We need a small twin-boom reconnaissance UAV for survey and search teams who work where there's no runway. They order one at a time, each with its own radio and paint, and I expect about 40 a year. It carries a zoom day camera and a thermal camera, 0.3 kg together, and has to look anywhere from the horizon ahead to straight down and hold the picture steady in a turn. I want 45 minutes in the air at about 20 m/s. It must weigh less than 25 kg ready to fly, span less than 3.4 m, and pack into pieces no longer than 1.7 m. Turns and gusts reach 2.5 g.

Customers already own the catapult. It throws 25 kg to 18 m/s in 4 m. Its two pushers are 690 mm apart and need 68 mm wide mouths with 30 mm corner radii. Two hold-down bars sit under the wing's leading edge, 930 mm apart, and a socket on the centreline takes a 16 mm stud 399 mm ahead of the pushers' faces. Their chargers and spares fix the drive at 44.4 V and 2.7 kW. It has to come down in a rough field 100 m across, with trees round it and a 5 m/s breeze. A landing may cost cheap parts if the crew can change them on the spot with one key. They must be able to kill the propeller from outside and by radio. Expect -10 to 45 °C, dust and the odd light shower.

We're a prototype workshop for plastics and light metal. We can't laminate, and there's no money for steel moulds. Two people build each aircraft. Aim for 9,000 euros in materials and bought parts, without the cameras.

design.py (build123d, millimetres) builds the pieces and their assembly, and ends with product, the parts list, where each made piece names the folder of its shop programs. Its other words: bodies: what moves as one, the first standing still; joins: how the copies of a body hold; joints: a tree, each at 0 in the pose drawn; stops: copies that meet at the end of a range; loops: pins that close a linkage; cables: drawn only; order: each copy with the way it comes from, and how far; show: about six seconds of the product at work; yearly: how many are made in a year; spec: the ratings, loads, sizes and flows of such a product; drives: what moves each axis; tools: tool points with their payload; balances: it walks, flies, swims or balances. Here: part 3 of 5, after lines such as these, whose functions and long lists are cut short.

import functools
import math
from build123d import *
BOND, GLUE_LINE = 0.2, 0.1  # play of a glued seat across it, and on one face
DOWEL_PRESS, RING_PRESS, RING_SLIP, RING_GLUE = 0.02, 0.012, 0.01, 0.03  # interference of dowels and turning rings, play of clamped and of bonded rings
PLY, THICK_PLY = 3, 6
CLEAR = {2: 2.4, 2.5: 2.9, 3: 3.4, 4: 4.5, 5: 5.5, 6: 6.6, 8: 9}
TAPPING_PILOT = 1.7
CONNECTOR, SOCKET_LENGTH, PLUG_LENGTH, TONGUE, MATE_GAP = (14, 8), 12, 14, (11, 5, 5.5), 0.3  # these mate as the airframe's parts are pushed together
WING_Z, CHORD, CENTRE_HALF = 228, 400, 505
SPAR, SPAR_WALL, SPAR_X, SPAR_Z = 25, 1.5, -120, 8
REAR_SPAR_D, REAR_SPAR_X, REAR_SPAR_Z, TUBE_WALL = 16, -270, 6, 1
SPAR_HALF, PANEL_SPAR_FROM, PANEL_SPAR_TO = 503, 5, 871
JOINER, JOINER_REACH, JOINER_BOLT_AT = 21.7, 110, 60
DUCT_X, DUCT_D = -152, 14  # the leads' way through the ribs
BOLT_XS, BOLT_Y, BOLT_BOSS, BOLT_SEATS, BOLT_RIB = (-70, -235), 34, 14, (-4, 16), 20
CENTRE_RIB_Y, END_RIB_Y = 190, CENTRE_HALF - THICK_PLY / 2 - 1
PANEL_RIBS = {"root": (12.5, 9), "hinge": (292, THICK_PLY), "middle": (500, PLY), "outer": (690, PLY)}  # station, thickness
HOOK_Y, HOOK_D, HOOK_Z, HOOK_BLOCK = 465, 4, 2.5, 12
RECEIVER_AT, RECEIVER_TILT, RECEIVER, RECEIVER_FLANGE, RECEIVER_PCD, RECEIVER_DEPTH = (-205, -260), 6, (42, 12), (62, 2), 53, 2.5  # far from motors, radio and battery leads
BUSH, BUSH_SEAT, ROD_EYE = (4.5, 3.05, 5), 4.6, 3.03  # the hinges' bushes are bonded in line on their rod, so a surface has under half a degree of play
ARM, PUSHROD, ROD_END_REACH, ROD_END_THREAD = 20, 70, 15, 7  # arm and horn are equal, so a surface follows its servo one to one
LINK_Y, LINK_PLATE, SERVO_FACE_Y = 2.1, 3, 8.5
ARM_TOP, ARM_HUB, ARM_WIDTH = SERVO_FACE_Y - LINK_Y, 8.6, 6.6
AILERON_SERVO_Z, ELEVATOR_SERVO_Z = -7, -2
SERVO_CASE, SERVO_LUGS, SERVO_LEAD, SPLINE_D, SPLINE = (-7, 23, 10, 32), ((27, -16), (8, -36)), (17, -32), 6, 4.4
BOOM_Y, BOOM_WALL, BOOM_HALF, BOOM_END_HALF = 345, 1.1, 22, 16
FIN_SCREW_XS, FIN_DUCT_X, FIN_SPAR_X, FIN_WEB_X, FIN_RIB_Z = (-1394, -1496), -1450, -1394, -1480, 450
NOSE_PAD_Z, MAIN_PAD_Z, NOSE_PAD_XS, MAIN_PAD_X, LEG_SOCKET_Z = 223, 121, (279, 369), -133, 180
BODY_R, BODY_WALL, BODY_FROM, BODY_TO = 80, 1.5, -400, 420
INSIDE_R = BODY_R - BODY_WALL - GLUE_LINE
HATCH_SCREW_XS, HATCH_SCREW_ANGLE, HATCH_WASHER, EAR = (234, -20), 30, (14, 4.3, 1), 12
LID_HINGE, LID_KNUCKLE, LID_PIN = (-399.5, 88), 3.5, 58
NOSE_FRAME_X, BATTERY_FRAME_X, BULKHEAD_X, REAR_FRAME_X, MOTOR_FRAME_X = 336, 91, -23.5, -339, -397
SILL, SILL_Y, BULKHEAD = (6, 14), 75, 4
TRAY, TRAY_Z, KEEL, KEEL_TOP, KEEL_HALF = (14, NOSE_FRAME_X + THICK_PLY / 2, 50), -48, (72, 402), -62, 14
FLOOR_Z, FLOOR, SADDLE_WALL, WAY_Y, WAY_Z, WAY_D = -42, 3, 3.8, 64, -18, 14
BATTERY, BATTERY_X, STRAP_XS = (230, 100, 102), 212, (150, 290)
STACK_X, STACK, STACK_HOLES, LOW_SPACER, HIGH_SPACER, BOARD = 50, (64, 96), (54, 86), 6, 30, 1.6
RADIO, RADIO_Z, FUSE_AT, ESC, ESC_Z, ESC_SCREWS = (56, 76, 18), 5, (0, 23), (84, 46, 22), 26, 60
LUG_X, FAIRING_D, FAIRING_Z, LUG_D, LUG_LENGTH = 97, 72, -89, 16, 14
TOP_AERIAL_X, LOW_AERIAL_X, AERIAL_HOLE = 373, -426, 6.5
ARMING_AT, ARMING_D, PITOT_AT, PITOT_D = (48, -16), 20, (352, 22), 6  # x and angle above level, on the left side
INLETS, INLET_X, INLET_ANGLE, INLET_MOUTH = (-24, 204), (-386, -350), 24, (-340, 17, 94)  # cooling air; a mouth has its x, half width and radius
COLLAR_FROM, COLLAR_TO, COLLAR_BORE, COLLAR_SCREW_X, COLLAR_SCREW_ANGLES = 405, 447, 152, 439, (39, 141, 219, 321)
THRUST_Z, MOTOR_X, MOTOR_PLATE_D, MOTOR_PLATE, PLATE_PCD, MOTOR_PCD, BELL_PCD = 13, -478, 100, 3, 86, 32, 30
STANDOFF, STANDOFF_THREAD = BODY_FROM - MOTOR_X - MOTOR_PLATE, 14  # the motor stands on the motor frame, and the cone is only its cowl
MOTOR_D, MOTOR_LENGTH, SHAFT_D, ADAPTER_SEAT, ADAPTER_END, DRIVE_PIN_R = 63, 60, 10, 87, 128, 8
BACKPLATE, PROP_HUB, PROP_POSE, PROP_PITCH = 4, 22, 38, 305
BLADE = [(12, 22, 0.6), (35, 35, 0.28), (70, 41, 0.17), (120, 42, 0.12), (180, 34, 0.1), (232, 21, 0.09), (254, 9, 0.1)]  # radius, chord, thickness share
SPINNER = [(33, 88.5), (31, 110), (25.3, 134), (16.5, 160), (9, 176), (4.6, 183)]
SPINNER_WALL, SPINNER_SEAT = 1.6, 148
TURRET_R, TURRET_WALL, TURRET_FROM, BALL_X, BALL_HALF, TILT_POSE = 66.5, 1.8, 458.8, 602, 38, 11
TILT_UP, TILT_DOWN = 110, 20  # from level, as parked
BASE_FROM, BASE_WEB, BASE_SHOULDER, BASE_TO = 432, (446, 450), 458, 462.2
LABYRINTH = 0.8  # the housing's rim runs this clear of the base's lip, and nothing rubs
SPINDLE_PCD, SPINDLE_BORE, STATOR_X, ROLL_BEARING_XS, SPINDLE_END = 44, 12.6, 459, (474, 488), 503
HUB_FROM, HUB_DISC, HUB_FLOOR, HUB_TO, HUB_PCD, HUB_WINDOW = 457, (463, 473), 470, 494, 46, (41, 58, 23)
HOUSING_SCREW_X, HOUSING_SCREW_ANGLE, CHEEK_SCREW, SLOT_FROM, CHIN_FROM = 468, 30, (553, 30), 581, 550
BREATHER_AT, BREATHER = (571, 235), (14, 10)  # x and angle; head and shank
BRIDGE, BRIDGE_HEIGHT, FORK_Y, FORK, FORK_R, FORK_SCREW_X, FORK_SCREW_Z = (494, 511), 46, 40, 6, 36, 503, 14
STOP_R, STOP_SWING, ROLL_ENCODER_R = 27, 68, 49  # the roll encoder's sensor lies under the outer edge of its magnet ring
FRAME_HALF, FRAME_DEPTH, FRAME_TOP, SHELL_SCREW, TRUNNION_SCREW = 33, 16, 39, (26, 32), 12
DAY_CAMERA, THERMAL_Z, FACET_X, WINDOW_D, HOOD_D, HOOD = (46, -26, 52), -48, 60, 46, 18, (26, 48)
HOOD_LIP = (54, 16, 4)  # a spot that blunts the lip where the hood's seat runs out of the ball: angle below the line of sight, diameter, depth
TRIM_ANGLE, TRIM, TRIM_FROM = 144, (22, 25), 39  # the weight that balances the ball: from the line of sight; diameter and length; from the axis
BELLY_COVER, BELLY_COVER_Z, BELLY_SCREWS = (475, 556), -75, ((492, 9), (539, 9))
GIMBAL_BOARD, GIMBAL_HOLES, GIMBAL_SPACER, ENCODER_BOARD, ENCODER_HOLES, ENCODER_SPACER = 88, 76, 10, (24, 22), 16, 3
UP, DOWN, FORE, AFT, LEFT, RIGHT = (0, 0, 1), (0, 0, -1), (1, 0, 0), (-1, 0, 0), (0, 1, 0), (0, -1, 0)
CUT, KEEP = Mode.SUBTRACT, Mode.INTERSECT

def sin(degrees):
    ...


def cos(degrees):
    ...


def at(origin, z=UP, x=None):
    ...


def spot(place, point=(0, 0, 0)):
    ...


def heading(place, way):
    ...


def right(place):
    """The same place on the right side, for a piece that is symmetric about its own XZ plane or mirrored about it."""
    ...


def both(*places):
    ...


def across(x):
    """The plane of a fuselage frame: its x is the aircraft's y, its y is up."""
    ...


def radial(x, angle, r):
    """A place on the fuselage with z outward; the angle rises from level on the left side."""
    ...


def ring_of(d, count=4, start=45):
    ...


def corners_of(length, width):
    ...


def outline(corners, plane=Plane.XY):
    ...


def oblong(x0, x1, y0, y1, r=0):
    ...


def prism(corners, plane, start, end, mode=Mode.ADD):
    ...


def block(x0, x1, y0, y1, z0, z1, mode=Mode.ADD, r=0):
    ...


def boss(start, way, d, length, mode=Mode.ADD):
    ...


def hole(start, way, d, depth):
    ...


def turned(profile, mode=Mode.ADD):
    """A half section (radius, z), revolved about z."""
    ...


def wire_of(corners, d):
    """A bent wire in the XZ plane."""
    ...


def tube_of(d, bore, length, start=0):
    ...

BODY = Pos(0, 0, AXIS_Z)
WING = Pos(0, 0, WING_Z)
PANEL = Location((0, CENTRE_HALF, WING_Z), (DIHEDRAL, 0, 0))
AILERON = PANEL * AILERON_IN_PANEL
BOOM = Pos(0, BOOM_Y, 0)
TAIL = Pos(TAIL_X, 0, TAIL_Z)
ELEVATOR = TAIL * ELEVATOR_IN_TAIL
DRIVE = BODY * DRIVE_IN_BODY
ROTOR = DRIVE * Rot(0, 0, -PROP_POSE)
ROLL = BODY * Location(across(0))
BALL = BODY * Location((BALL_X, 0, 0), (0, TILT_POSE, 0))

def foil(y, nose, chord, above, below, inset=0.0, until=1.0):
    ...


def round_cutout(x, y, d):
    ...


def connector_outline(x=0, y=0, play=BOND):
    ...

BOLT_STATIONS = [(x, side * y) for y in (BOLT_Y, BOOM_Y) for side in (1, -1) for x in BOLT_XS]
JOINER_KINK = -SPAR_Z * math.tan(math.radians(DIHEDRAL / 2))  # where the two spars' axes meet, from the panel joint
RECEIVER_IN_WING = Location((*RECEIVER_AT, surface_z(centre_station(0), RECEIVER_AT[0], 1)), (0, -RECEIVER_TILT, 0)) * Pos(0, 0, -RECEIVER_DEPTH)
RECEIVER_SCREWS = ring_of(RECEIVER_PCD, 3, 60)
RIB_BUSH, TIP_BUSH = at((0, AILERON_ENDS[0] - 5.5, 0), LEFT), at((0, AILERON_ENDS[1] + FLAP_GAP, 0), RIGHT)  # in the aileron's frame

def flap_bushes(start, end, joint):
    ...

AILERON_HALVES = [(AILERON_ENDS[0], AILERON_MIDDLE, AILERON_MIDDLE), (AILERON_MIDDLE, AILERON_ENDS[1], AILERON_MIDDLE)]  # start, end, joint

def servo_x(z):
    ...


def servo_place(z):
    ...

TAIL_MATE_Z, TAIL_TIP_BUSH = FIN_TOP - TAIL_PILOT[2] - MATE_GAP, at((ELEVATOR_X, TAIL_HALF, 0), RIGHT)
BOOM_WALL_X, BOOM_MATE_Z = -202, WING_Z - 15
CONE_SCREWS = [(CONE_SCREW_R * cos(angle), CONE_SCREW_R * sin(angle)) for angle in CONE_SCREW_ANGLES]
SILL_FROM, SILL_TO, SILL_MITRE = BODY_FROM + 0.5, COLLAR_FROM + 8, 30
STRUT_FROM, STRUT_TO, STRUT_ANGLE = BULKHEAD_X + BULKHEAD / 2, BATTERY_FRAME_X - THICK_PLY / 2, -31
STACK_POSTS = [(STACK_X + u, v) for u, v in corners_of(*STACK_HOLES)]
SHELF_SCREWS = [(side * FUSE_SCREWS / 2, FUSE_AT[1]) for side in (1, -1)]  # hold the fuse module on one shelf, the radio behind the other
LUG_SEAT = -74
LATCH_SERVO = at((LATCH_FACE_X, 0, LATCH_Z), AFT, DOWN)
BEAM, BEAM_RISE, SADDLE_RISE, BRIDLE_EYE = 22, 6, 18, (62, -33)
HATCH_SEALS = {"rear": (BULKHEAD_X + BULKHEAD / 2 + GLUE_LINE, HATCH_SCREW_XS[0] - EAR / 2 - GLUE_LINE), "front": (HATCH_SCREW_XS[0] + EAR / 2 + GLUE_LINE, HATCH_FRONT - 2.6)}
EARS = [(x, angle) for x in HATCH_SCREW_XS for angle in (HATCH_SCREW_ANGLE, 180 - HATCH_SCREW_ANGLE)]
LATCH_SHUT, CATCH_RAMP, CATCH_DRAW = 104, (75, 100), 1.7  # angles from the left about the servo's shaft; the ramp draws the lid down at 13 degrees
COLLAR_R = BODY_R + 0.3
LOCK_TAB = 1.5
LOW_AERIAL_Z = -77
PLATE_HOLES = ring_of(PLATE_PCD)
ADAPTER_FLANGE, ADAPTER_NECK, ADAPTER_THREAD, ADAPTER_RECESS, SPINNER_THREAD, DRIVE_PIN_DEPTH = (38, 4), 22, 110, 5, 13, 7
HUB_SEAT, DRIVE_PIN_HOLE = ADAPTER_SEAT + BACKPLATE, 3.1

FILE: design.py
def make_spinner():
    def flank(inset, points):
        with BuildSketch(Plane.XZ) as half:
            with BuildLine():
                side = Spline(*[(r - inset, z) for r, z in points])
                Polyline(side @ 1, (0, points[-1][1]), (0, points[0][1]), side @ 0)
            make_face()
        return half.sketch

    base = SPINNER[0][1]
    with BuildPart() as part:
        revolve(flank(0, SPINNER), Axis.Z)
        revolve(flank(SPINNER_WALL + 0.2, SPINNER[:-1]), Axis.Z, mode=CUT)
        boss((0, 0, ADAPTER_END + 0.1), UP, 11, SPINNER[-2][1] - ADAPTER_END + 1)
        hole((0, 0, SPINNER_SEAT), DOWN, CLEAR[4], 30)
        hole((0, 0, SPINNER_SEAT), UP, 7.6, 50)
        prism([(-16, base - 1), (16, base - 1), (16, 120, 9), (-16, 120, 9)], across(0), -40, 40, CUT)
    return part.part


# ================================================================ turret: turned pieces have z along the roll axis
GIMBAL_POSTS = corners_of(GIMBAL_HOLES, GIMBAL_HOLES)
ROLL_ENCODER_POSTS = [(side * ENCODER_HOLES / 2, ROLL_ENCODER_R) for side in (1, -1)]
BASE_LEAD_HOLES, BASE_LEAD_HOLE, GROMMET_BORE = [(36, 0), (21, 48)], 15, 12  # the plugs of roll motor and encoder pass through
BASE_SPIGOT_BORE, BASE_RECESS, SPINDLE_PILOT = 141, 124, 24


def make_turret_base():
    spigot, bore, lip = COLLAR_BORE / 2 - 0.05, BASE_SPIGOT_BORE / 2, TURRET_R - TURRET_WALL - LABYRINTH
    with BuildPart() as part:
        turned([(bore, BASE_FROM), (spigot - 0.5, BASE_FROM), (spigot, BASE_FROM + 0.5), (spigot, COLLAR_TO), (78, COLLAR_TO), (78, COLLAR_TO + 2),
                (69, BASE_SHOULDER), (lip, BASE_SHOULDER), (lip, BASE_TO), (BASE_RECESS / 2, BASE_TO),
                (BASE_RECESS / 2, BASE_WEB[1]), (SPINDLE_PILOT / 2 + 0.4, BASE_WEB[1]), (SPINDLE_PILOT / 2, BASE_WEB[1] - 0.4), (SPINDLE_PILOT / 2, BASE_WEB[0]), (bore, BASE_WEB[0])])
        for points, d in ((ring_of(SPINDLE_PCD), CLEAR[3]), (GIMBAL_POSTS, 3), (ROLL_ENCODER_POSTS, 2), (BASE_LEAD_HOLES, BASE_LEAD_HOLE)):
            for x, y in points:
                hole((x, y, BASE_WEB[0]), UP, d, BASE_WEB[1] - BASE_WEB[0])
        for angle in COLLAR_SCREW_ANGLES:
            hole((0, 0, COLLAR_SCREW_X), (cos(angle), sin(angle), 0), 4, 90)
    return part.part


BEARING_6805, BEARING_6802 = (25, 37, 7, 28.8), (15, 24, 5, 17.9)  # bore, outside, width, inner ring
SPINDLE_FLANGE, STATOR_BORE, SPINDLE_THREAD = (54, 456), 36, (24, 1)
SPINDLE_RELIEF = (22.4, 494.8, 2)  # diameter, from, width
SLIP_RING_SCREWS, SLIP_RING_THREAD = ring_of(18, 3, 90), 5


def spindle_profile():
    """The outside from the nut's end to the flange, as (radius, z)."""
    nut, (neck, shoulder, width) = SPINDLE_THREAD[0] / 2, SPINDLE_RELIEF
    seat, stator = (BEARING_6805[0] - RING_SLIP) / 2, (STATOR_BORE - RING_GLUE) / 2
    return [(nut - 0.8, SPINDLE_END), (nut, SPINDLE_END - 0.8), (nut, shoulder + width), (neck / 2, shoulder + width), (neck / 2, shoulder), (seat - 0.25, shoulder), (seat, shoulder - 0.25),
            (seat, ROLL_BEARING_XS[0]), (14.2, ROLL_BEARING_XS[0]), (14.2, HUB_FLOOR - 1),
            (stator - 0.4, HUB_FLOOR - 1), (stator, HUB_FLOOR - 1.4), (stator, STATOR_X), (20, STATOR_X), (20, SPINDLE_FLANGE[1]), (SPINDLE_FLANGE[0] / 2, SPINDLE_FLANGE[1]), (SPINDLE_FLANGE[0] / 2, BASE_WEB[1])]


def make_roll_spindle():
    pilot, bore = SPINDLE_PILOT / 2 - 0.02, SPINDLE_BORE / 2
    with BuildPart() as part:
        turned([(bore, SPINDLE_END), *spindle_profile(), (pilot, BASE_WEB[1]), (pilot, BASE_WEB[0] + 0.4), (pilot - 0.4, BASE_WEB[0]), (bore, BASE_WEB[0])])
        for x, y in ring_of(SPINDLE_PCD):
            hole((x, y, BASE_WEB[1]), UP, 3, SPINDLE_FLANGE[1] - BASE_WEB[1])
        for x, y in SLIP_RING_SCREWS:
            hole((x, y, SPINDLE_END), DOWN, 2, SLIP_RING_THREAD)
    return part.part


HUB_R, HUB_BOSS, CUP, HUB_SHOULDER = TURRET_R - TURRET_WALL - 0.1, 54, (69, 75), 34
HOUSING_ANGLES = (HOUSING_SCREW_ANGLE, -HOUSING_SCREW_ANGLE, 180 - HOUSING_SCREW_ANGLE, 180 + HOUSING_SCREW_ANGLE)


def hub_windows():
    inner, outer, half = HUB_WINDOW
    with BuildSketch() as windows:
        for angle in range(0, 360, 60):
            SlotArc(Edge.make_circle((inner + outer) / 2, start_angle=angle - half + 9, end_angle=angle + half - 9), outer - inner)
    return windows.sketch


HUB_THREAD = 8  # depth of the M3 holes


def make_roll_hub():
    seat = (BEARING_6805[1] - RING_PRESS) / 2
    with BuildPart() as part:
        turned([(CUP[0] / 2 + 0.4, HUB_FROM), (CUP[1] / 2 - 0.4, HUB_FROM), (CUP[1] / 2, HUB_FROM + 0.4), (CUP[1] / 2, HUB_DISC[0]), (HUB_R, HUB_DISC[0]), (HUB_R, HUB_DISC[1]), (HUB_BOSS / 2, HUB_DISC[1]), (HUB_BOSS / 2, HUB_TO),
                (seat + 0.4, HUB_TO), (seat, HUB_TO - 0.4), (seat, ROLL_BEARING_XS[0]), (HUB_SHOULDER / 2, ROLL_BEARING_XS[0]), (HUB_SHOULDER / 2, HUB_FLOOR), (CUP[0] / 2, HUB_FLOOR), (CUP[0] / 2, HUB_FROM + 0.4)])
        extrude(Pos(0, 0, HUB_DISC[0]) * hub_windows(), HUB_DISC[1] - HUB_DISC[0], dir=UP, mode=CUT)
        for x, y in ring_of(HUB_PCD):
            hole((x, y, HUB_TO), DOWN, 3, HUB_THREAD)
        for angle in HOUSING_ANGLES:
            hole((HUB_R * cos(angle), HUB_R * sin(angle), HOUSING_SCREW_X), (-cos(angle), -sin(angle), 0), 3, HUB_THREAD)
    return part.part


SPACER_LENGTH = ROLL_BEARING_XS[1] - ROLL_BEARING_XS[0] - BEARING_6805[2]
SPACERS = {"outer": (BEARING_6805[1] - 0.1, HUB_SHOULDER), "inner": (28.4, BEARING_6805[0] + 0.1)}


def make_bearing_spacer(ring):
    return tube_of(*SPACERS[ring], SPACER_LENGTH)


BRIDGE_SEAT, BRIDGE_ROOM, SLIP_RING_STUB, BUSH_HOLE, BRIDGE_COUNTERBORE = 500, 508, 6, 10, 6.5
BRIDGE_RECESS, BRIDGE_THREAD, BRIDGE_DOWEL = (BEARING_6805[1] + 0.1, 1), 8, 7


def make_fork_bridge():
    """Also the cap that clamps the roll bearings' outer rings."""
    with BuildPart() as part:
        with BuildSketch(Plane.XY.offset(BRIDGE[0])):
            Rectangle(2 * FORK_Y, BRIDGE_HEIGHT)
        extrude(amount=BRIDGE[1] - BRIDGE[0])
        hole((0, 0, BRIDGE[0]), UP, *BRIDGE_RECESS)
        hole((0, 0, BRIDGE[0]), UP, HUB_SHOULDER, BRIDGE_ROOM - BRIDGE[0])
        hole((0, 0, BRIDGE[0]), UP, BUSH_HOLE, 20)
        for x, y in ring_of(HUB_PCD):
            hole((x, y, BRIDGE[0]), UP, CLEAR[3], 20)
            hole((x, y, BRIDGE_SEAT), UP, BRIDGE_COUNTERBORE, 20)
        for side in (1, -1):
            for y, d, depth in ((FORK_SCREW_Z, 3, BRIDGE_THREAD), (-FORK_SCREW_Z, 3, BRIDGE_THREAD), (0, 3 - DOWEL_PRESS, BRIDGE_DOWEL)):
                hole((side * FORK_Y, y, FORK_SCREW_X), (-side, 0, 0), d, depth)
    return part.part


FORK_BACK, TILT_STATOR, MOTOR_BOSS = BRIDGE[0] - BALL_X, (38, 7, 16), (44, 18)
ARM_SHOULDER, ARM_NOTCH = (BEARING_6802[1] - 2, 1), (6, 9)  # bore and height of the shoulder; width and floor of the notch for the motor's lead
FORK_HOLES = [(FORK_SCREW_X - BALL_X, y, d) for y, d in ((FORK_SCREW_Z, CLEAR[3]), (-FORK_SCREW_Z, CLEAR[3]), (0, 3.02))]
CHEEK_HOLES = [(CHEEK_SCREW[0] - BALL_X, side * CHEEK_SCREW[1]) for side in (1, -1)]
TILT_ENCODER_X, TILT_MAGNET = -24, (21, 9)  # the tilt encoder's sensor lies beside the middle of its magnet ring
TILT_ENCODER_POSTS = [(TILT_ENCODER_X, side * ENCODER_HOLES / 2) for side in (1, -1)]


def fork_outline():
    half = BRIDGE_HEIGHT / 2
    return outline([(FORK_BACK, -half, 2), (-52, -FORK_R, 20), (FORK_R, -FORK_R, FORK_R), (FORK_R, FORK_R, FORK_R), (-52, FORK_R, 20), (FORK_BACK, half, 2)])


def fork_window():
    return outline([(-86, -16, 6), (-51, -23, 6), (-51, 23, 6), (-86, 16, 6)])


def stop_slot():
    with BuildSketch() as slot:
        SlotArc(Edge.make_circle(STOP_R, start_angle=180 - STOP_SWING, end_angle=180 + STOP_SWING), 4)
    return slot.sketch


def fork_arm(motor):
    """The tilt axis is its z; its inner face lies on z = 0."""
    with BuildPart() as part:
        extrude(fork_outline(), FORK, dir=UP)
        extrude(fork_window(), FORK, dir=UP, mode=CUT)
        if motor:
            boss((0, 0, 0), UP, *MOTOR_BOSS)
            hole((0, 0, TILT_STATOR[1]), UP, TILT_STATOR[0] + RING_GLUE, 20)
            block(-30, -15, -ARM_NOTCH[0] / 2, ARM_NOTCH[0] / 2, ARM_NOTCH[1], 20, CUT)
            extrude(stop_slot(), FORK, dir=UP, mode=CUT)
        hole((0, 0, ARM_SHOULDER[1]), UP, BEARING_6802[1] + RING_GLUE, 20)
        hole((0, 0, 0), UP, *ARM_SHOULDER)
        for x, y, d in [*FORK_HOLES, *[(*p, 3) for p in CHEEK_HOLES], *[(*p, 2) for p in TILT_ENCODER_POSTS if not motor]]:
            hole((x, y, 0), UP, d, FORK)
    return part.part


def make_motor_arm():
    return fork_arm(True)


def make_encoder_arm():
    return fork_arm(False)


TRUNNION_FLANGE, TRUNNION_PILOT, TRUNNION_BORE, TRUNNION_END = (32, 3), (12, 2), 9, 23


def trunnion_profile():
    seat, shoulder = (BEARING_6802[0] + RING_PRESS) / 2, FORK_Y + 1 - FRAME_HALF
    return [(seat - 0.4, TRUNNION_END), (seat, TRUNNION_END - 0.4), (seat, shoulder), (8.75, shoulder), (8.75, TRUNNION_FLANGE[1]), (TRUNNION_FLANGE[0] / 2, TRUNNION_FLANGE[1]), (TRUNNION_FLANGE[0] / 2, 0)]


def make_trunnion():
    pilot, depth = TRUNNION_PILOT[0] / 2 - 0.02, TRUNNION_PILOT[1]
    with BuildPart() as part:
        turned([(TRUNNION_BORE / 2, TRUNNION_END), *trunnion_profile(), (pilot, 0), (pilot, 0.3 - depth), (pilot - 0.3, -depth), (TRUNNION_BORE / 2, -depth)])
        for side in (1, -1):
            hole((0, side * TRUNNION_SCREW, 0), UP, CLEAR[3], TRUNNION_FLANGE[1])
    return part.part


SHELL_POSTS = corners_of(2 * SHELL_SCREW[0], 2 * SHELL_SCREW[1])
THERMAL_SCREWS = [(side * 8, THERMAL_Z) for side in (1, -1)]
CAMERA_SCREW_YS, THERMAL_LEAD_HOLE = (10, -10), 6
LEAD_NOTCH = (30, 3.6, 6)  # how far out, half height, depth


def tilt_frame_outline():
    return outline([(-FRAME_HALF, FRAME_TOP, 4), (-FRAME_HALF, -FRAME_TOP, 4), (-13, -FRAME_TOP, 6), (-13, -57, 4), (13, -57, 4), (13, -FRAME_TOP, 6), (FRAME_HALF, -FRAME_TOP, 4), (FRAME_HALF, FRAME_TOP, 4)])


def camera_opening():
    half = DAY_CAMERA[0] / 2
    return outline(oblong(-half - 0.3, half + 0.3, -half - 0.5, half, 3.5))


def lead_notch():
    return outline(oblong(15, LEAD_NOTCH[0], -LEAD_NOTCH[1], LEAD_NOTCH[1], 3.5))


def make_tilt_frame():
    """z is the line of sight, x points to the left trunnion."""
    half = FRAME_DEPTH / 2
    with BuildPart() as part:
        extrude(Pos(0, 0, -half) * tilt_frame_outline(), FRAME_DEPTH, dir=UP)
        extrude(Pos(0, 0, -half) * camera_opening(), FRAME_DEPTH, dir=UP, mode=CUT)
        extrude(Pos(0, 0, -half) * lead_notch(), LEAD_NOTCH[2], dir=UP, mode=CUT)
        for points, d in ((SHELL_POSTS, 3), (THERMAL_SCREWS, CLEAR[2]), ([(0, THERMAL_Z)], THERMAL_LEAD_HOLE)):
            for x, y in points:
                hole((x, y, -half), UP, d, FRAME_DEPTH)
        for side in (1, -1):
            hole((side * FRAME_HALF, 0, 0), (-side, 0, 0), TRUNNION_PILOT[0], 14)
            for y in (TRUNNION_SCREW, -TRUNNION_SCREW):
                hole((side * FRAME_HALF, y, 0), (-side, 0, 0), 3, 14)
        for x in CAMERA_SCREW_YS:
            hole((x, FRAME_TOP, 0), RIGHT, CLEAR[3], 20)
    return part.part


STOP_PIN_ANGLE = 180 - (TILT_UP - TILT_DOWN) / 2  # from the line of sight, so that the pin's swing is even about the fork
STOP_PIN = (STOP_R * cos(STOP_PIN_ANGLE), STOP_R * sin(STOP_PIN_ANGLE))
SHELL_SEAT = 6


def band(r, half, side):
    """A sphere between two flats, about y."""
    x = -side * math.sqrt(r * r - half * half)
    rim = Edge.make_three_point_arc((x, -half), (-side * r, 0), (x, half))
    return Solid.revolve(Face(Wire([rim, *Wire.make_polygon([(x, half), (0, half), (0, -half), (x, -half)], close=False).edges()])), 360, Axis.Y)

def ball_shell(side):
    """Half of the ball's band; x is the line of sight."""
    inner, half = TURRET_R - TURRET_WALL, FRAME_DEPTH / 2
    add(band(TURRET_R, BALL_HALF, side))
    block(*sorted((side * 0.1, side * (FACET_X if side > 0 else 70))), -50, 50, -70, 70, KEEP)
    with BuildPart(mode=Mode.PRIVATE) as room:
        add(band(inner, BALL_HALF - TURRET_WALL, side))
        block(FACET_X - 4, 70, -50, 50, -70, 70, CUT)
        for y, z in SHELL_POSTS:
            hole((side * half, y, z), (side, 0, 0), 9, 60)
        if side > 0:
            hole((HOOD[0] - 2, 0, THERMAL_Z), FORE, HOOD_D + 4, 40)
        else:
            hole((STOP_PIN[0], -BALL_HALF + 9, STOP_PIN[1]), RIGHT, 8, 10)
    add(room.part, mode=CUT)
    hole((0, -50, 0), LEFT, TRUNNION_FLANGE[0] + 1, 100)
    for y, z in SHELL_POSTS:
        hole((side * half, y, z), (side, 0, 0), CLEAR[3], 10)
        hole((side * (half + SHELL_SEAT), y, z), (side, 0, 0), 6.2, 60)


def make_ball_front():
    with BuildPart() as part:
        ball_shell(1)
        hole((FACET_X, 0, 0), AFT, WINDOW_D + BOND, 2.2)
        hole((FACET_X, 0, 0), AFT, WINDOW_D - 5, 6)
        hole((HOOD[0], 0, THERMAL_Z), FORE, HOOD_D + BOND, 40)
        hole((0, 0, THERMAL_Z), FORE, HOOD_D - 3, 40)
        angle, d, depth = HOOD_LIP
        outward = Vector(cos(angle), 0, -sin(angle))
        hole(outward * (TURRET_R + 1), -outward, d, depth + 1)
    return part.part


TRIM_IN_BALL = Rot(0, 90 - TRIM_ANGLE, 0) * Pos(0, 0, TRIM_FROM)


def make_trim_weight():
    """Brings the ball's centre of mass onto the tilt axis."""
    r, length = TRIM[0] / 2, TRIM[1]
    with BuildPart() as part:
        turned([(0, 0), (r, 0), (r, length - 0.5), (r - 0.5, length), (0, length)])
    return part.part


def make_ball_back():
    with BuildPart() as part:
        ball_shell(-1)
        with BuildPart() as socket:
            boss(spot(TRIM_IN_BALL, (0, 0, 8)), heading(TRIM_IN_BALL, UP), TRIM[0] + 3.4, TRIM[1])
            add(band(TURRET_R - 0.5, BALL_HALF, -1), mode=KEEP)
        hole(TRIM_IN_BALL.position, heading(TRIM_IN_BALL, UP), TRIM[0] + BOND, TRIM[1])
        hole((STOP_PIN[0], -BALL_HALF, STOP_PIN[1]), LEFT, 3 + GLUE_LINE, 7)
    return part.part


def make_lens_hood():
    length, r = HOOD[1] - HOOD[0], HOOD_D / 2
    with BuildPart() as part:
        turned([(7.3, 0), (r - 0.3, 0), (r, 0.3), (r, length), (8.05, length), (8.05, length - 2.5), (7.3, length - 2.5)])
    return part.part


def capsule(r):
    with BuildSketch() as half:
        with BuildLine():
            nose = ThreePointArc((BALL_X, r), (BALL_X + r * sin(45), r * cos(45)), (BALL_X + r, 0))
            Polyline(nose @ 1, (TURRET_FROM, 0), (TURRET_FROM, r), nose @ 0)
        make_face()
    return Solid.revolve(half.sketch.face(), 360, Axis.X).rotate(Axis.X, 180)


CHEEK_SEAT = FORK_Y + FORK + 3
BELLY_SEAT = -70


@functools.cache
def make_turret_housing():
    """The left half; its cheek covers the fork, and the ball's band shows between the halves."""
    inner = TURRET_R - TURRET_WALL
    with BuildPart() as part:
        add(capsule(TURRET_R))
        with BuildPart(mode=CUT) as room:
            add(capsule(inner))
            for side in (1, -1):
                hole((CHEEK_SCREW[0], FORK_Y + FORK, side * CHEEK_SCREW[1]), LEFT, 9.5, 30)
            for x, y in BELLY_SCREWS:
                hole((x, y, -58), DOWN, 6.4, 12)
        with BuildPart() as wall:  # behind and beside the chin's opening, down to the ball; its foot passes over the fork as the housing goes on
            block(CHIN_FROM - TURRET_WALL, 600, -26 - TURRET_WALL, 26 + TURRET_WALL, FORK_R + 1, 80, r=8 + TURRET_WALL)
            add(capsule(TURRET_R - TURRET_WALL / 2), mode=KEEP)
            add(Pos(BALL_X, 0, 0) * band(TURRET_R + 0.8, BALL_HALF, -1), mode=CUT)
        block(TURRET_FROM - 1, 700, 0.15, 80, -80, 80, KEEP)
        block(SLOT_FROM, 700, -10, BALL_HALF + 0.8, -80, 80, CUT)
        block(CHIN_FROM, 600, -26, 26, 20, 80, CUT, r=8)  # the chin
        block(500, 531, -15, 15, -80, -50, CUT, r=6)  # service opening
        for side in (1, -1):
            hole((CHEEK_SCREW[0], FORK_Y, side * CHEEK_SCREW[1]), LEFT, CLEAR[3], 30)
            hole((CHEEK_SCREW[0], CHEEK_SEAT, side * CHEEK_SCREW[1]), LEFT, 6.4, 30)
            place = radial(HOUSING_SCREW_X, side * HOUSING_SCREW_ANGLE, 60)
            hole(place.position, heading(place, UP), CLEAR[3], 10)
        for x, y in BELLY_SCREWS:
            hole((x, y, -55), DOWN, TAPPING_PILOT, 20)
    return part.part


BREATHER_IN_BODY = radial(*BREATHER_AT, TURRET_R)


def make_right_turret_housing():
    with BuildPart() as part:
        add(make_turret_housing().mirror(Plane.XZ))
        hole(spot(BREATHER_IN_BODY, (0, 0, 1)), heading(BREATHER_IN_BODY, DOWN), BREATHER[1], 5)
    return part.part


def make_belly_cover():
    def spindle(inset):
        x0, x1, r = BELLY_COVER[0] + 4 * inset, BELLY_COVER[1] - 4 * inset, 40 - inset
        with BuildSketch() as half:
            with BuildLine():
                back = ThreePointArc((x0 - 4, r - 10.5), ((x0 + x1) / 2, r), (x1 + 4, r - 10.5))
                Polyline(back @ 1, (x1 + 4, 0), (x0 - 4, 0), back @ 0)
            make_face()
        return Pos(0, 0, BELLY_COVER_Z + 40) * Solid.revolve(half.sketch.face(), 360, Axis.X).rotate(Axis.X, 90)

    with BuildPart() as part:
        add(spindle(0))
        with BuildPart(mode=CUT) as room:
            add(spindle(1.5))
            for x, y in BELLY_SCREWS:
                for side in (1, -1):
                    hole((x, side * y, -60), DOWN, 8, 20)
        hole((450, 0, 0), FORE, 2 * TURRET_R + 0.1, 130)
        with BuildSketch(Plane((sum(BELLY_COVER) / 2, 0, -90))):
            Ellipse((BELLY_COVER[1] - BELLY_COVER[0]) / 2 - 3, 30)
        extrude(amount=40, mode=KEEP)
        for x, y in BELLY_SCREWS:
            for side in (1, -1):
                hole((x, side * y, -60), DOWN, 2.4, 20)
                hole((x, side * y, BELLY_SEAT + 1.5), DOWN, 4.8, 20)
    return part.part


# ================================================================ circuit boards
def board_of(size, holes, d, ways=()):
    with BuildPart() as part:
        with BuildSketch():
            RectangleRounded(*size, BOARD_CORNER)
            for x, y in holes:
                round_cutout(x, y, d)
            for way in ways:
                round_cutout(*way)
        extrude(amount=BOARD)
    return part.part


BOARD_HOLE, SMALL_BOARD_HOLE, BOARD_CORNER, ENCODER_CHIP_X = 3.2, 2.2, 2, 8.5
GIMBAL_WAYS = [(0, 0, 14), (34, 0, 12)]  # for the leads of slip ring and roll motor
ENCODER_POSTS = [(0, side * ENCODER_HOLES / 2) for side in (1, -1)]


def make_power_board():
    return board_of(STACK, corners_of(*STACK_HOLES), BOARD_HOLE)


def make_gimbal_board():
    return board_of((GIMBAL_BOARD, GIMBAL_BOARD), GIMBAL_POSTS, BOARD_HOLE, GIMBAL_WAYS)


def make_encoder_board():
    return board_of(ENCODER_BOARD, ENCODER_POSTS, SMALL_BOARD_HOLE)


# ================================================================ bought parts: catalogue sizes, for the most part
HEADS = {"cap": {2: (3.8, 2), 3: (5.5, 3), 4: (7, 4), 5: (8.5, 5), 6: (10, 6)}, "button": {2.5: (4.7, 1.4), 3: (5.7, 1.65), 4: (7.6, 2.2), 5: (9.5, 2.75)}, "tapping": {2.2: (4.2, 1.8)}}


def hexagon(flats, start, height, mode=Mode.ADD):
    prism(ring_of(flats / cos(30), 6, 0), Plane.XY, start, start + height, mode)


@functools.cache
def make_screw(kind, d, length):
    r, (head, high) = d / 2, HEADS[kind][d]
    crown = [(head / 2, 0.9 * high), (0.45 * head, high)] if kind == "cap" else [(head / 2, 0.2 * high), (0.42 * head, 0.6 * high), (0.25 * head, high)]
    tip = [(0.2, -length), (r, 0.8 * d - length)] if kind == "tapping" else [(0.8 * r, -length), (r, 0.12 * d - length)]
    with BuildPart() as part:
        turned([(0, -length), *tip, (r, 0), (head / 2, 0), *crown, (0, high)])
        hexagon(d * (0.8 if kind == "cap" else 0.6), high * 0.45, high, CUT)
    return part.part


def make_nut(d, flats, height, nylon=0):
    with BuildPart() as part:
        hexagon(flats, 0, height)
        if nylon:
            turned([(0, height), (0.47 * flats, height), (0.47 * flats, height + nylon / 2), (0.4 * flats, height + nylon), (0, height + nylon)])
        hole((0, 0, 0), UP, d, height + nylon)
    return part.part


@functools.cache
def make_insert(d, length):
    return tube_of(d + 1, d, length, -length)


@functools.cache
def make_dowel(d, length):
    with BuildPart() as part:
        turned([(0, 0), (0.4 * d, 0), (d / 2, 0.1 * d), (d / 2, length - 0.1 * d), (0.4 * d, length), (0, length)])
    return part.part


SPACER_STUD = 5


@functools.cache
def make_spacer(length, stud):
    """An M3 hexagon spacer, tapped through or with a stud on top."""
    with BuildPart() as part:
        hexagon(5.5, 0, length)
        hole((0, 0, 0), UP, 3, length - 0.6 * bool(stud))
        if stud:
            boss((0, 0, length), UP, 3, stud)
    return part.part


def make_bearing_ring(size, outer):
    bore, outside, width, shoulder = size
    return tube_of(outside, shoulder + 0.1, width) if outer else tube_of(shoulder, bore, width)


def case_of(x, y, z, r=3, holes=()):
    """A bought unit's case, standing on z = 0, with tapped holes (x, y, d, depth) in its floor."""
    with BuildPart() as part:
        with BuildSketch():
            RectangleRounded(x, y, r)
        extrude(amount=z)
        chamfer(part.edges().group_by(Axis.Z)[-1], min(r / 2, 1.5))
        for u, v, d, depth in holes:
            hole((u, v, 0), UP, d, depth)
    return part.part


def make_servo_case():
    nose, tail, thick, depth = SERVO_CASE
    with BuildPart() as part:
        block(nose, tail, -thick / 2, thick / 2, -depth, 0, r=1)
        for x, z in SERVO_LUGS:
            prism(oblong(x - 4.2, x + 4, z - 4, z + 4.2, 1), Plane.XZ, -1, 1)
            hole((x, -2, z), LEFT, 2.4, 4)
        turned([(0, 0), (SPLINE_D / 2 + 0.03, 0), (SPLINE_D / 2 + 0.03, -8), (4.1, -8), (4.1, -10.1), (0, -10.1)], CUT)
    return part.part


def spline_socket(start, depth):
    with BuildSketch(Plane.XY.offset(start)) as socket:
        Circle(SPLINE_D / 2)
        with Locations((SPLINE_D / 2 + 0.5, 0)):
            Rectangle(2, SPLINE_D, mode=CUT)
    return Solid.extrude(socket.sketch.face(), (0, 0, depth))


def make_servo_output():
    with BuildPart() as part:
        turned([(0, 0.5), (SPLINE_D / 2, 0.5), (SPLINE_D / 2, -8.05), (4, -8.05), (4, -10.05), (0, -10.05)])
        add(spline_socket(0.5, SPLINE - 0.5))
        hole((0, 0, SPLINE), DOWN, 2.5, 5)
    return part.part


def make_servo_arm():
    """On the servo's output; it points along x."""
    with BuildPart() as part:
        with BuildSketch(Plane.XY.offset(ARM_TOP - LINK_PLATE)):
            with Locations((ARM / 2, 0)):
                SlotCenterToCenter(ARM, ARM_WIDTH)
        extrude(amount=LINK_PLATE)
        boss((0, 0, 0.5), UP, ARM_HUB, ARM_TOP - 0.5)
        add(spline_socket(0, SPLINE), mode=CUT)
        hole((0, 0, 0), UP, CLEAR[2.5], 10)
        hole((ARM, 0, 0), UP, 2.5, 10)
    return part.part


ROD_END_WIDTH = 4


def make_rod_end():
    """Its eye lies about y, its M3 shank along x."""
    with BuildPart() as part:
        boss((0, -ROD_END_WIDTH / 2, 0), LEFT, 7, ROD_END_WIDTH)
        boss((2, 0, 0), FORE, 3.6, 4)
        boss((5.5, 0, 0), FORE, 4.1, ROD_END_REACH - 5.5)
        hole((0, -5, 0), LEFT, ROD_EYE, 10)
        hole((ROD_END_REACH, 0, 0), AFT, 3, ROD_END_THREAD + 1.5)
    return part.part


def make_link_pin(shoulder):
    """A shoulder screw; its shoulder seats on z = 0."""
    with BuildPart() as part:
        turned([(0, -LINK_PLATE), (1.25, -LINK_PLATE), (1.25, 0), (1.5, 0), (1.5, shoulder), (2.5, shoulder), (2.5, shoulder + 1.5), (0, shoulder + 1.5)])
        hexagon(2, shoulder + 0.3, 2, CUT)
    return part.part


def tongue_outline(play):
    """One corner is bevelled as a key."""
    x, y = (TONGUE[0] + play) / 2, (TONGUE[1] + play) / 2
    return [(-x, -y), (x, -y), (x, y - 1.5), (x - 1.5, y), (-x, y)]


def make_lead_socket():
    """Its mouth lies on z = 0."""
    with BuildPart() as part:
        prism(connector_outline(play=0), Plane.XY, -SOCKET_LENGTH, 0)
        prism(tongue_outline(2 * BOND), Plane.XY, -TONGUE[2] - 0.5, 0, CUT)
    return part.part


def make_lead_plug():
    with BuildPart() as part:
        prism(connector_outline(play=0), Plane.XY, MATE_GAP, MATE_GAP + PLUG_LENGTH)
        prism(tongue_outline(0), Plane.XY, MATE_GAP - TONGUE[2], MATE_GAP)
        chamfer(part.edges().group_by(Axis.Z)[0], 0.7)
    return part.part


def make_motor_standoff():
    with BuildPart() as part:
        hexagon(8, 0, STANDOFF)
        for z, way in ((0, UP), (STANDOFF, DOWN)):
            hole((0, 0, z), way, 5, STANDOFF_THREAD)
    return part.part


def make_satellite_receiver():
    """Its flange lies on z = 0."""
    (d, depth), (flange, thick) = RECEIVER, RECEIVER_FLANGE
    with BuildPart() as part:
        turned([(0, -depth), (d / 2, -depth), (d / 2, 0), (flange / 2, 0), (flange / 2, thick), (d / 2, thick), (d / 2 - 4, thick + 2), (0, thick + 2)])
        for x, y in RECEIVER_SCREWS:
            hole((x, y, 0), UP, 2.4, thick)
    return part.part


def make_motor_stator():
    r = SHAFT_D / 2 + 0.03
    with BuildPart() as part:
        turned([(8, 0), (25, 0), (25, 7), (11, 7), (11, 14), (26.5, 14), (26.5, 44), (r, 44), (r, 4.05), (8, 4.05)])
        for x, y in ring_of(MOTOR_PCD):
            hole((x, y, 0), UP, 4, 7)
    return part.part


def make_motor_rotor():
    r, end = SHAFT_D / 2, MOTOR_LENGTH
    with BuildPart() as part:
        turned([(0, 2), (7, 2), (7, 4), (r, 4), (r, 44.05), (8, 44.05), (8, 52), (27, 52), (27, 10), (MOTOR_D / 2, 10), (MOTOR_D / 2, end - 3), (MOTOR_D / 2 - 3, end), (r - 0.02, end), (r - 0.02, end + 4), (0, end + 4)])
        for x, y in ring_of(BELL_PCD):
            hole((x, y, end), DOWN, 3, 8)
        for x, y in ring_of(47, 8, 22.5):
            hole((x, y, end), DOWN, 6, 9)
    return part.part


def make_propeller():
    middle = HUB_SEAT + PROP_HUB / 2 + 1.5
    sections = []
    for r, chord, share in BLADE:
        twist = min(math.degrees(math.atan(PROP_PITCH / (2 * math.pi * r))), 46)
        depth = chord * share
        sections.append(Pos(r, 0, middle) * Rot(-twist, 0, 0) * Rot(0, 0, 90) * foil(0, 0.45 * chord, chord, depth * 0.35, depth * 0.65))
    with BuildPart() as part:
        boss((0, 0, HUB_SEAT), UP, 36, PROP_HUB)
        blade = Solid.make_loft(sections)
        add([blade, blade.rotate(Axis.Z, 180)])
        hole((0, 0, HUB_SEAT), UP, SHAFT_D + 0.05, PROP_HUB)
        hole((0, DRIVE_PIN_R, HUB_SEAT), UP, DRIVE_PIN_HOLE, 8)
    return part.part


def make_tilt_ring(outside, length):
    """A rotor or a magnet ring whose hub bears on a 6802's inner ring only."""
    with BuildPart() as part:
        turned([(7.53, 0), (8.75, 0), (8.75, 1), (outside / 2, 1), (outside / 2, length), (7.53, length)])
    return part.part


SLIP_RING_FLANGE, SLIP_RING_END = 2, BRIDGE[1] + 1


def make_slip_ring_body():
    with BuildPart() as part:
        turned([(0, -26), (6.25, -26), (6.25, 0), (12, 0), (12, SLIP_RING_FLANGE), (3.03, SLIP_RING_FLANGE), (3.03, -12), (4.1, -12), (4.1, -14.1), (0, -14.1)])
        for x, y in SLIP_RING_SCREWS:
            hole((x, y, 0), UP, CLEAR[2], SLIP_RING_FLANGE)
    return part.part


def make_slip_ring_rotor():
    r, end = SLIP_RING_STUB / 2, SLIP_RING_END - SPINDLE_END
    with BuildPart() as part:
        turned([(0, -14.05), (4, -14.05), (4, -12.05), (r, -12.05), (r, end), (0, end)])
    return part.part


def make_ring_nut():
    """Its neck bears on the inner ring only."""
    with BuildPart() as part:
        turned([(12.6, 0), (14.2, 0), (14.2, 2.5), (16, 2.5), (16, 7.5), (SPINDLE_THREAD[0] / 2, 7.5), (SPINDLE_THREAD[0] / 2, 2.5), (12.6, 1.9)])
        for x, y in ring_of(32):
            hole((x, y, 2.5), UP, 3.5, 5)
    return part.part


def grommet(d, bore, web):
    r = d / 2
    with BuildPart() as part:
        turned([(bore / 2, -0.8), (r + 0.8, -0.8), (r + 0.8, 0), (r, 0), (r, web), (r + 0.2, web), (r - 0.3, web + 0.8), (bore / 2, web + 0.8)])
    return part.part


def make_grommet():
    return grommet(BASE_LEAD_HOLE, GROMMET_BORE, BASE_WEB[1] - BASE_WEB[0])


def make_drive_bush():
    """Takes the slip ring's rotor round and lets it float; the bridge pulls off it."""
    return grommet(BUSH_HOLE, SLIP_RING_STUB - 0.1, BRIDGE[1] - BRIDGE_ROOM)


def make_breather():
    head, shank = (d / 2 for d in BREATHER)
    with BuildPart() as part:
        turned([(0, -3), (shank - 0.4, -3), (shank + 0.04, -2.4), (shank + 0.04, 0), (head, 0), (head, 0.6), (head - 2, 1.5), (0, 1.5)])
    return part.part


def make_day_camera():
    size, back, front = DAY_CAMERA
    with BuildPart() as part:
        block(-size / 2, size / 2, -size / 2, size / 2, back, front - 14, r=4)
        boss((0, 0, front - 14), UP, 40, 14)
        hole((0, 0, front), DOWN, 32, 1.5)
        for x in CAMERA_SCREW_YS:
            hole((x, size / 2, 0), RIGHT, 3, 6)
    return part.part


def make_thermal_camera():
    with BuildPart() as part:
        add(case_of(21, 21, 11, 2, [(x, 0, 2, 6) for x, _ in THERMAL_SCREWS]))
        boss((0, 0, 11), UP, 14, 25)
    return part.part


def make_low_aerial():
    with BuildPart() as part:
        turned([(0, -201), (2.2, -201), (2.2, -196), (1.6, -194), (1.8, -80), (4, -30), (4, -12), (0, -12)])
        add(part.part.rotate(Axis.Y, 8.5), mode=Mode.REPLACE)
        boss((0, 0, -16), UP, 12, 16)
        boss((0, 0, 0), UP, 6.35, 10)
    return part.part


def make_top_aerial():
    with BuildPart() as part:
        add(wire_of([(0, 6), (0, 20, 12), (-22, 35, 60), (-42, 41)], 1.4))
        turned([(0, -7), (3.17, -7), (3.17, 0), (4.5, 0), (4.5, 8), (2, 11), (0, 11)])
    return part.part


def make_pitot():
    with BuildPart() as part:
        add(wire_of([(0, -6), (0, 26, 10), (70, 26)], PITOT_D))
        boss((0, 0, 0), UP, 12, 2)
        hole((70, 0, 26), AFT, 2, 10)
    return part.part


def make_arming_socket():
    with BuildPart() as part:
        turned([(0, -16), (ARMING_D / 2, -16), (ARMING_D / 2, 0), (13, 0), (13, 2), (7, 2), (7, -10), (0, -10)])
    return part.part


def make_arming_plug():
    with BuildPart() as part:
        turned([(0, -10), (7, -10), (7, 2), (9, 2), (9, 5), (0, 5)])
        block(-8, 8, -1.5, 1.5, 5, 12)
    return part.part


PARACHUTE = (-308, -58, 54, 108)  # x from, x to, half width, height


def make_parachute():
    back, front, half, height = PARACHUTE
    with BuildPart() as part:
        prism([(-half, 0, 10), (half, 0, 10), (half, height, 36), (-half, height, 36)], across(0), back, front)
        fillet([e for face in part.faces().filter_by(Axis.X) for e in face.edges()], 8)
    return part.part


def make_battery_strap():
    half, top = BATTERY[1] / 2 + 0.02, BATTERY[2] + 0.02
    with BuildPart() as part:
        prism(oblong(-half - 1.2, half + 1.2, -PLY - 1.22, top + 1.2, 1.2), across(0), -10, 10)
        prism(oblong(-half, half, -PLY - 0.02, top), across(0), -10, 10, CUT)
    return part.part


# ================================================================ where the copies stand: left before right
RIGHT_BOOM = Pos(0, -BOOM_Y, 0)
BOOMS = [BOOM, RIGHT_BOOM]
MOTOR_ARM, ENCODER_ARM = (BODY * at((BALL_X, side * FORK_Y, 0), (0, side, 0), FORE) for side in (-1, 1))
TILT_FRAME = BALL * Location(across(0))
TRUNNIONS = [BALL * at((0, side * FRAME_HALF, 0), (0, side, 0), FORE) for side in (1, -1)]
ENCODERS = [ROLL * at((0, ROLL_ENCODER_R, BASE_WEB[1] + ENCODER_SPACER), UP, RIGHT), ENCODER_ARM * Pos(TILT_ENCODER_X, 0, FORK + ENCODER_SPACER)]
GIMBAL = ROLL * at((0, 0, BASE_WEB[0] - GIMBAL_SPACER), DOWN, FORE)
POWER = BODY * Pos(STACK_X, 0, TRAY_Z + LOW_SPACER)
SHELF_Z, SHELF_X = TRAY_Z + LOW_SPACER + BOARD + HIGH_SPACER, NOSE_FRAME_X + THICK_PLY / 2 + HIGH_SPACER
SHELVES = [BODY * Pos(STACK_X, 0, SHELF_Z), BODY * at((SHELF_X, 0, RADIO_Z), FORE, UP)]
LATCH_ARM = BODY * LATCH_SERVO * Rot(0, 0, 270 - LATCH_SHUT)
NOSE_PADS, MAIN_PADS = [Pos(x, 0, NOSE_PAD_Z) for x in NOSE_PAD_XS], [boom * Pos(MAIN_PAD_X, 0, MAIN_PAD_Z) for boom in BOOMS]
MATES = [*both(PANEL * at((DUCT_X, 3, SPAR_Z), LEFT, FORE)), BOOM * at((DUCT_X, 0, BOOM_MATE_Z), DOWN, FORE), BOOM * Pos(FIN_DUCT_X, 0, TAIL_MATE_Z)]
WASHER_M3, WASHER_M4, WASHER_M5, WASHER_M6, WASHER_M8, WASHER_M10 = 0.5, 0.8, 1, 1.6, 1.6, 2


def linked(places):
    """The places of a linkage's piece in the left aileron, the right aileron and the elevator; places(z) gives them for a servo at height z."""
    left = [AILERON * p for p in places(AILERON_SERVO_Z)]
    return [*left, *map(right, left), *[ELEVATOR * p for p in places(ELEVATOR_SERVO_Z)]]


def arm_place(z):
    return servo_place(z) * Rot(0, 0, -90)


def pushrod_place(z):
    """At the horn's pin, x along the rod."""
    way = Vector(servo_x(z), 0, z).normalized()
    return at((0, 0, -ARM), way.cross(Vector(LEFT)), way)


def bay_of(z):
    return "aileron" if z == AILERON_SERVO_Z else "elevator"


def on(place, points, z, way=UP):
    return [place * at((x, y, z), way) for x, y in points]


def hinge_bushes(frame, halves):
    """Two in each half of a surface, and one in its middle bearing."""
    return [frame * place for place in (*flap_bushes(*halves[0]), *flap_bushes(*halves[1]), at((0, halves[0][2] + BUSH[2] / 2, 0), LEFT))]


AILERON_BUSHES = [*hinge_bushes(AILERON, AILERON_HALVES), AILERON * RIB_BUSH, AILERON * TIP_BUSH]
SERVOS = [*linked(lambda z: [servo_place(z)]), BODY * LATCH_SERVO]
ARMS = [*linked(lambda z: [arm_place(z)]), LATCH_ARM]
LUG_SIDES = (-1, 1, -1, -1)  # the face of each servo that its screws bear on
FUSELAGE_BOLTS, BOOM_BOLTS = BOLT_STATIONS[:4], BOLT_STATIONS[4:]
FIN_SCREWS = [(x, 0) for x in FIN_SCREW_XS]
HINGE_RIB_FACE = PANEL_RIBS["hinge"][0] - PANEL_RIBS["hinge"][1] / 2
FORK_ARMS = (MOTOR_ARM, ENCODER_ARM)

PLACES = {
    "Fuselage tube": [BODY], "Keel": [BODY], "Wing saddle": [BODY], "Bulkhead": [BODY], "Hatch": [BODY], "Parachute lid": [BODY], "Tail cone": [BODY], "Air scoop": [BODY],
    "Nose frame": [BODY * Pos(NOSE_FRAME_X, 0, 0)], "Hatch frame": [BODY * Pos(HATCH_SCREW_XS[0], 0, 0)], "Battery frame": [BODY * Pos(BATTERY_FRAME_X, 0, 0)],
    "Rear frame": [BODY * Pos(REAR_FRAME_X, 0, 0)], "Motor frame": [BODY * Pos(MOTOR_FRAME_X, 0, 0)],
    "Strut": [BODY * Rot(angle, 0, 0) * Pos(STRUT_FROM, SILL_Y, 0) for angle in (STRUT_ANGLE, 180 - STRUT_ANGLE)],
    "Sill": [BODY * Pos(SILL_FROM, SILL_Y, 0), BODY * Location((SILL_FROM, -SILL_Y, 0), (180, 0, 0))], "Tray": [BODY * Pos(0, 0, TRAY_Z)], "Shelf": SHELVES, "Nose collar": [ROLL],
    "Lug fairing": [BODY * Pos(LUG_X, 0, 0)], "Launch lug": [BODY * Pos(LUG_X, 0, FAIRING_Z)],
    "Lug washer": [BODY * Pos(LUG_X, 0, LUG_SEAT)], "Lug nut": [BODY * Pos(LUG_X, 0, LUG_SEAT + WASHER_M8)],
    "Lid pin": [BODY * at((LID_HINGE[0], 0, LID_HINGE[1]), LEFT)],
    **{f"{where.capitalize()} hatch seal": [BODY * Pos(sum(ends) / 2, 0, 0) * Rot(0, 0, turn) for turn in (0, 180)] for where, ends in HATCH_SEALS.items()}, "Hatch arch seal": [BODY],
    "Hatch insert": [BODY * radial(x, angle, INSIDE_R) for x, angle in EARS], "Hatch washer": [BODY * radial(x, angle, BODY_R) for x, angle in EARS],
    "Hatch screw": [BODY * radial(x, angle, BODY_R + HATCH_WASHER[2]) for x, angle in EARS], "Cooling scoop": [BODY * radial(0, angle, 0) for angle in INLETS],
    "Lock tab": [BODY * radial(COLLAR_SCREW_X, angle, COLLAR_R) for angle in COLLAR_SCREW_ANGLES[2:]],
    "Collar screw": [BODY * radial(COLLAR_SCREW_X, angle, COLLAR_R + LOCK_TAB * (angle > 180)) for angle in COLLAR_SCREW_ANGLES],
    # equipment
    "Battery": [BODY * Pos(BATTERY_X, 0, TRAY_Z)], "Battery strap": [BODY * Pos(x, 0, TRAY_Z) for x in STRAP_XS], "Parachute": [BODY * Pos(0, 0, FLOOR_Z + BEAM_RISE)],
    "Backup battery": [BODY * at((BULKHEAD_X + BULKHEAD / 2, 0, -11), FORE, LEFT)], "Power board": [POWER],
    "Damping pad": [SHELVES[0] * Pos(0, -18, PLY)], "Autopilot": [SHELVES[0] * Pos(0, -18, PLY + 4)], "Fuse module": [SHELVES[0] * Pos(*FUSE_AT, PLY)],
    "Radio": [SHELVES[1] * Rot(0, 180, 0)], "Radio screw": on(SHELVES[1], SHELF_SCREWS, PLY),
    "Airspeed sensor": [SHELVES[1] * Pos(14, -22, PLY)],
    "Receiver seat": [WING * RECEIVER_IN_WING], "Satellite receiver": [WING * RECEIVER_IN_WING], "Receiver screw": on(WING * RECEIVER_IN_WING, RECEIVER_SCREWS, RECEIVER_FLANGE[1]),
    "Speed controller": [BODY * at((REAR_FRAME_X - THICK_PLY / 2, 0, ESC_Z), AFT, LEFT)],
    "Controller screw": [BODY * at((REAR_FRAME_X + THICK_PLY / 2, side * ESC_SCREWS / 2, ESC_Z), FORE) for side in (1, -1)],
    "Low spacer": on(BODY, STACK_POSTS, TRAY_Z), "High spacer": [p for shelf in SHELVES for p in on(shelf, corners_of(*STACK_HOLES), -HIGH_SPACER)],
    "Tray washer": on(BODY, STACK_POSTS, TRAY_Z - PLY, DOWN), "Tray screw": on(BODY, STACK_POSTS, TRAY_Z - PLY - WASHER_M3, DOWN),
    **{name: on(SHELVES[1], corners_of(*STACK_HOLES), -HIGH_SPACER - THICK_PLY - under, DOWN) for name, under in (("Frame washer", 0), ("Frame screw", WASHER_M3))},
    "Shelf screw": [p for shelf in SHELVES for p in on(shelf, corners_of(*STACK_HOLES), PLY)],
    "Fuse screw": on(SHELVES[0], SHELF_SCREWS, 0, DOWN),
    "Arming socket": [BODY * radial(*ARMING_AT, BODY_R)], "Arming plug": [BODY * radial(*ARMING_AT, BODY_R)], "Pitot": [BODY * radial(*PITOT_AT, BODY_R)],
    "Top aerial": [BODY * Pos(TOP_AERIAL_X, 0, BODY_R)], "Low aerial": [BODY * Pos(LOW_AERIAL_X, 0, LOW_AERIAL_Z)],
    # propeller drive
    "Cone insert": [BODY * at((BODY_FROM, *p), FORE) for p in CONE_SCREWS],
    "Cone washer": [BODY * at((BODY_FROM + THICK_PLY, *p), FORE) for p in CONE_SCREWS], "Cone screw": [BODY * at((BODY_FROM + THICK_PLY + WASHER_M4, *p), FORE) for p in CONE_SCREWS],
    "Motor plate": [DRIVE], "Motor stator": [DRIVE], "Motor screw": on(DRIVE, ring_of(MOTOR_PCD), -MOTOR_PLATE, DOWN),
    "Motor standoff": on(DRIVE, PLATE_HOLES, -MOTOR_PLATE - STANDOFF), "Plate screw": on(DRIVE, PLATE_HOLES, 0),
    **{name: on(DRIVE, PLATE_HOLES, -MOTOR_PLATE - STANDOFF - THICK_PLY - under, DOWN) for name, under in (("Standoff washer", 0), ("Standoff screw", WASHER_M5))},
    "Motor rotor": [ROTOR], "Propeller adapter": [ROTOR], "Spinner backplate": [ROTOR], "Propeller": [ROTOR], "Spinner": [ROTOR],
    "Adapter screw": on(ROTOR, ring_of(BELL_PCD), MOTOR_LENGTH + ADAPTER_FLANGE[1]), "Drive pin": [ROTOR * Pos(0, DRIVE_PIN_R, ADAPTER_SEAT - 6)],
    "Propeller washer": [ROTOR * Pos(0, 0, HUB_SEAT + PROP_HUB)], "Propeller nut": [ROTOR * Pos(0, 0, HUB_SEAT + PROP_HUB + WASHER_M10)], "Spinner screw": [ROTOR * Pos(0, 0, SPINNER_SEAT)],
    # centre wing
    "Upper centre skin": [WING], "Lower centre skin": [WING], "Centre spar": [WING * Pos(SPAR_X, 0, SPAR_Z)], "Rear spar": [WING * at((REAR_SPAR_X, 0, REAR_SPAR_Z), LEFT)],
    "Bolt rib": both(*[WING * Pos(0, y, 0) for y in (BOLT_Y, BOOM_Y)]), "Centre rib": both(WING * Pos(0, CENTRE_RIB_Y, 0)), "End rib": both(WING * Pos(0, END_RIB_Y, 0)),
    "Slot doubler": both(WING * BOOM), "Hook block": both(WING * Pos(0, HOOK_Y, 0)), "Launch hook": both(WING * Pos(0, HOOK_Y, 0)),
    "Wing joiner": [WING * at((SPAR_X + side * JOINER / 2, side * (CENTRE_HALF + JOINER_KINK), SPAR_Z), (side, 0, 0), (0, side, 0)) for side in (1, -1)],
    "Joiner bolt": both(WING * at((SPAR_X, CENTRE_HALF - JOINER_BOLT_AT, SPAR_Z - SPAR / 2), DOWN), PANEL * at((SPAR_X, JOINER_BOLT_AT, SPAR_Z - SPAR / 2), DOWN)),
    "Wing insert": [*on(WING, FUSELAGE_BOLTS, BOLT_SEATS[1], DOWN), *on(WING, BOOM_BOLTS, BOLT_SEATS[0])],
    "Wing washer": [*on(WING, FUSELAGE_BOLTS, BOLT_SEATS[0], DOWN), *on(WING, BOOM_BOLTS, BOLT_SEATS[1])],

    "Wing bolt": [*on(WING, FUSELAGE_BOLTS, BOLT_SEATS[0] - WASHER_M6, DOWN), *on(WING, BOOM_BOLTS, BOLT_SEATS[1] + WASHER_M6)],
    "Centre nose strip": [WING], "Lead socket": MATES, "Lead plug": MATES,
    # outer panels
    **{f"{side} {name}": [turn(place)] for side, turn in (("Left", lambda p: p), ("Right", right))
       for name, place in (("upper skin", PANEL), ("lower skin", PANEL), ("wing tip", PANEL), ("hinge rib", PANEL * Pos(0, PANEL_RIBS["hinge"][0], 0)),
                           ("inner aileron", AILERON), ("outer aileron", AILERON), ("servo box", AILERON), ("servo lid", AILERON), ("tail tip", TAIL))},
    **{f"{name.capitalize()} rib": both(PANEL * Pos(0, y, 0)) for name, (y, _) in PANEL_RIBS.items() if name != "hinge"},
    "Panel spar": [PANEL * Pos(SPAR_X, 0, SPAR_Z), right(PANEL * Pos(SPAR_X, PANEL_SPAR_FROM, SPAR_Z)) * Rot(0, 0, 180) * Pos(0, -PANEL_SPAR_FROM, 0)],
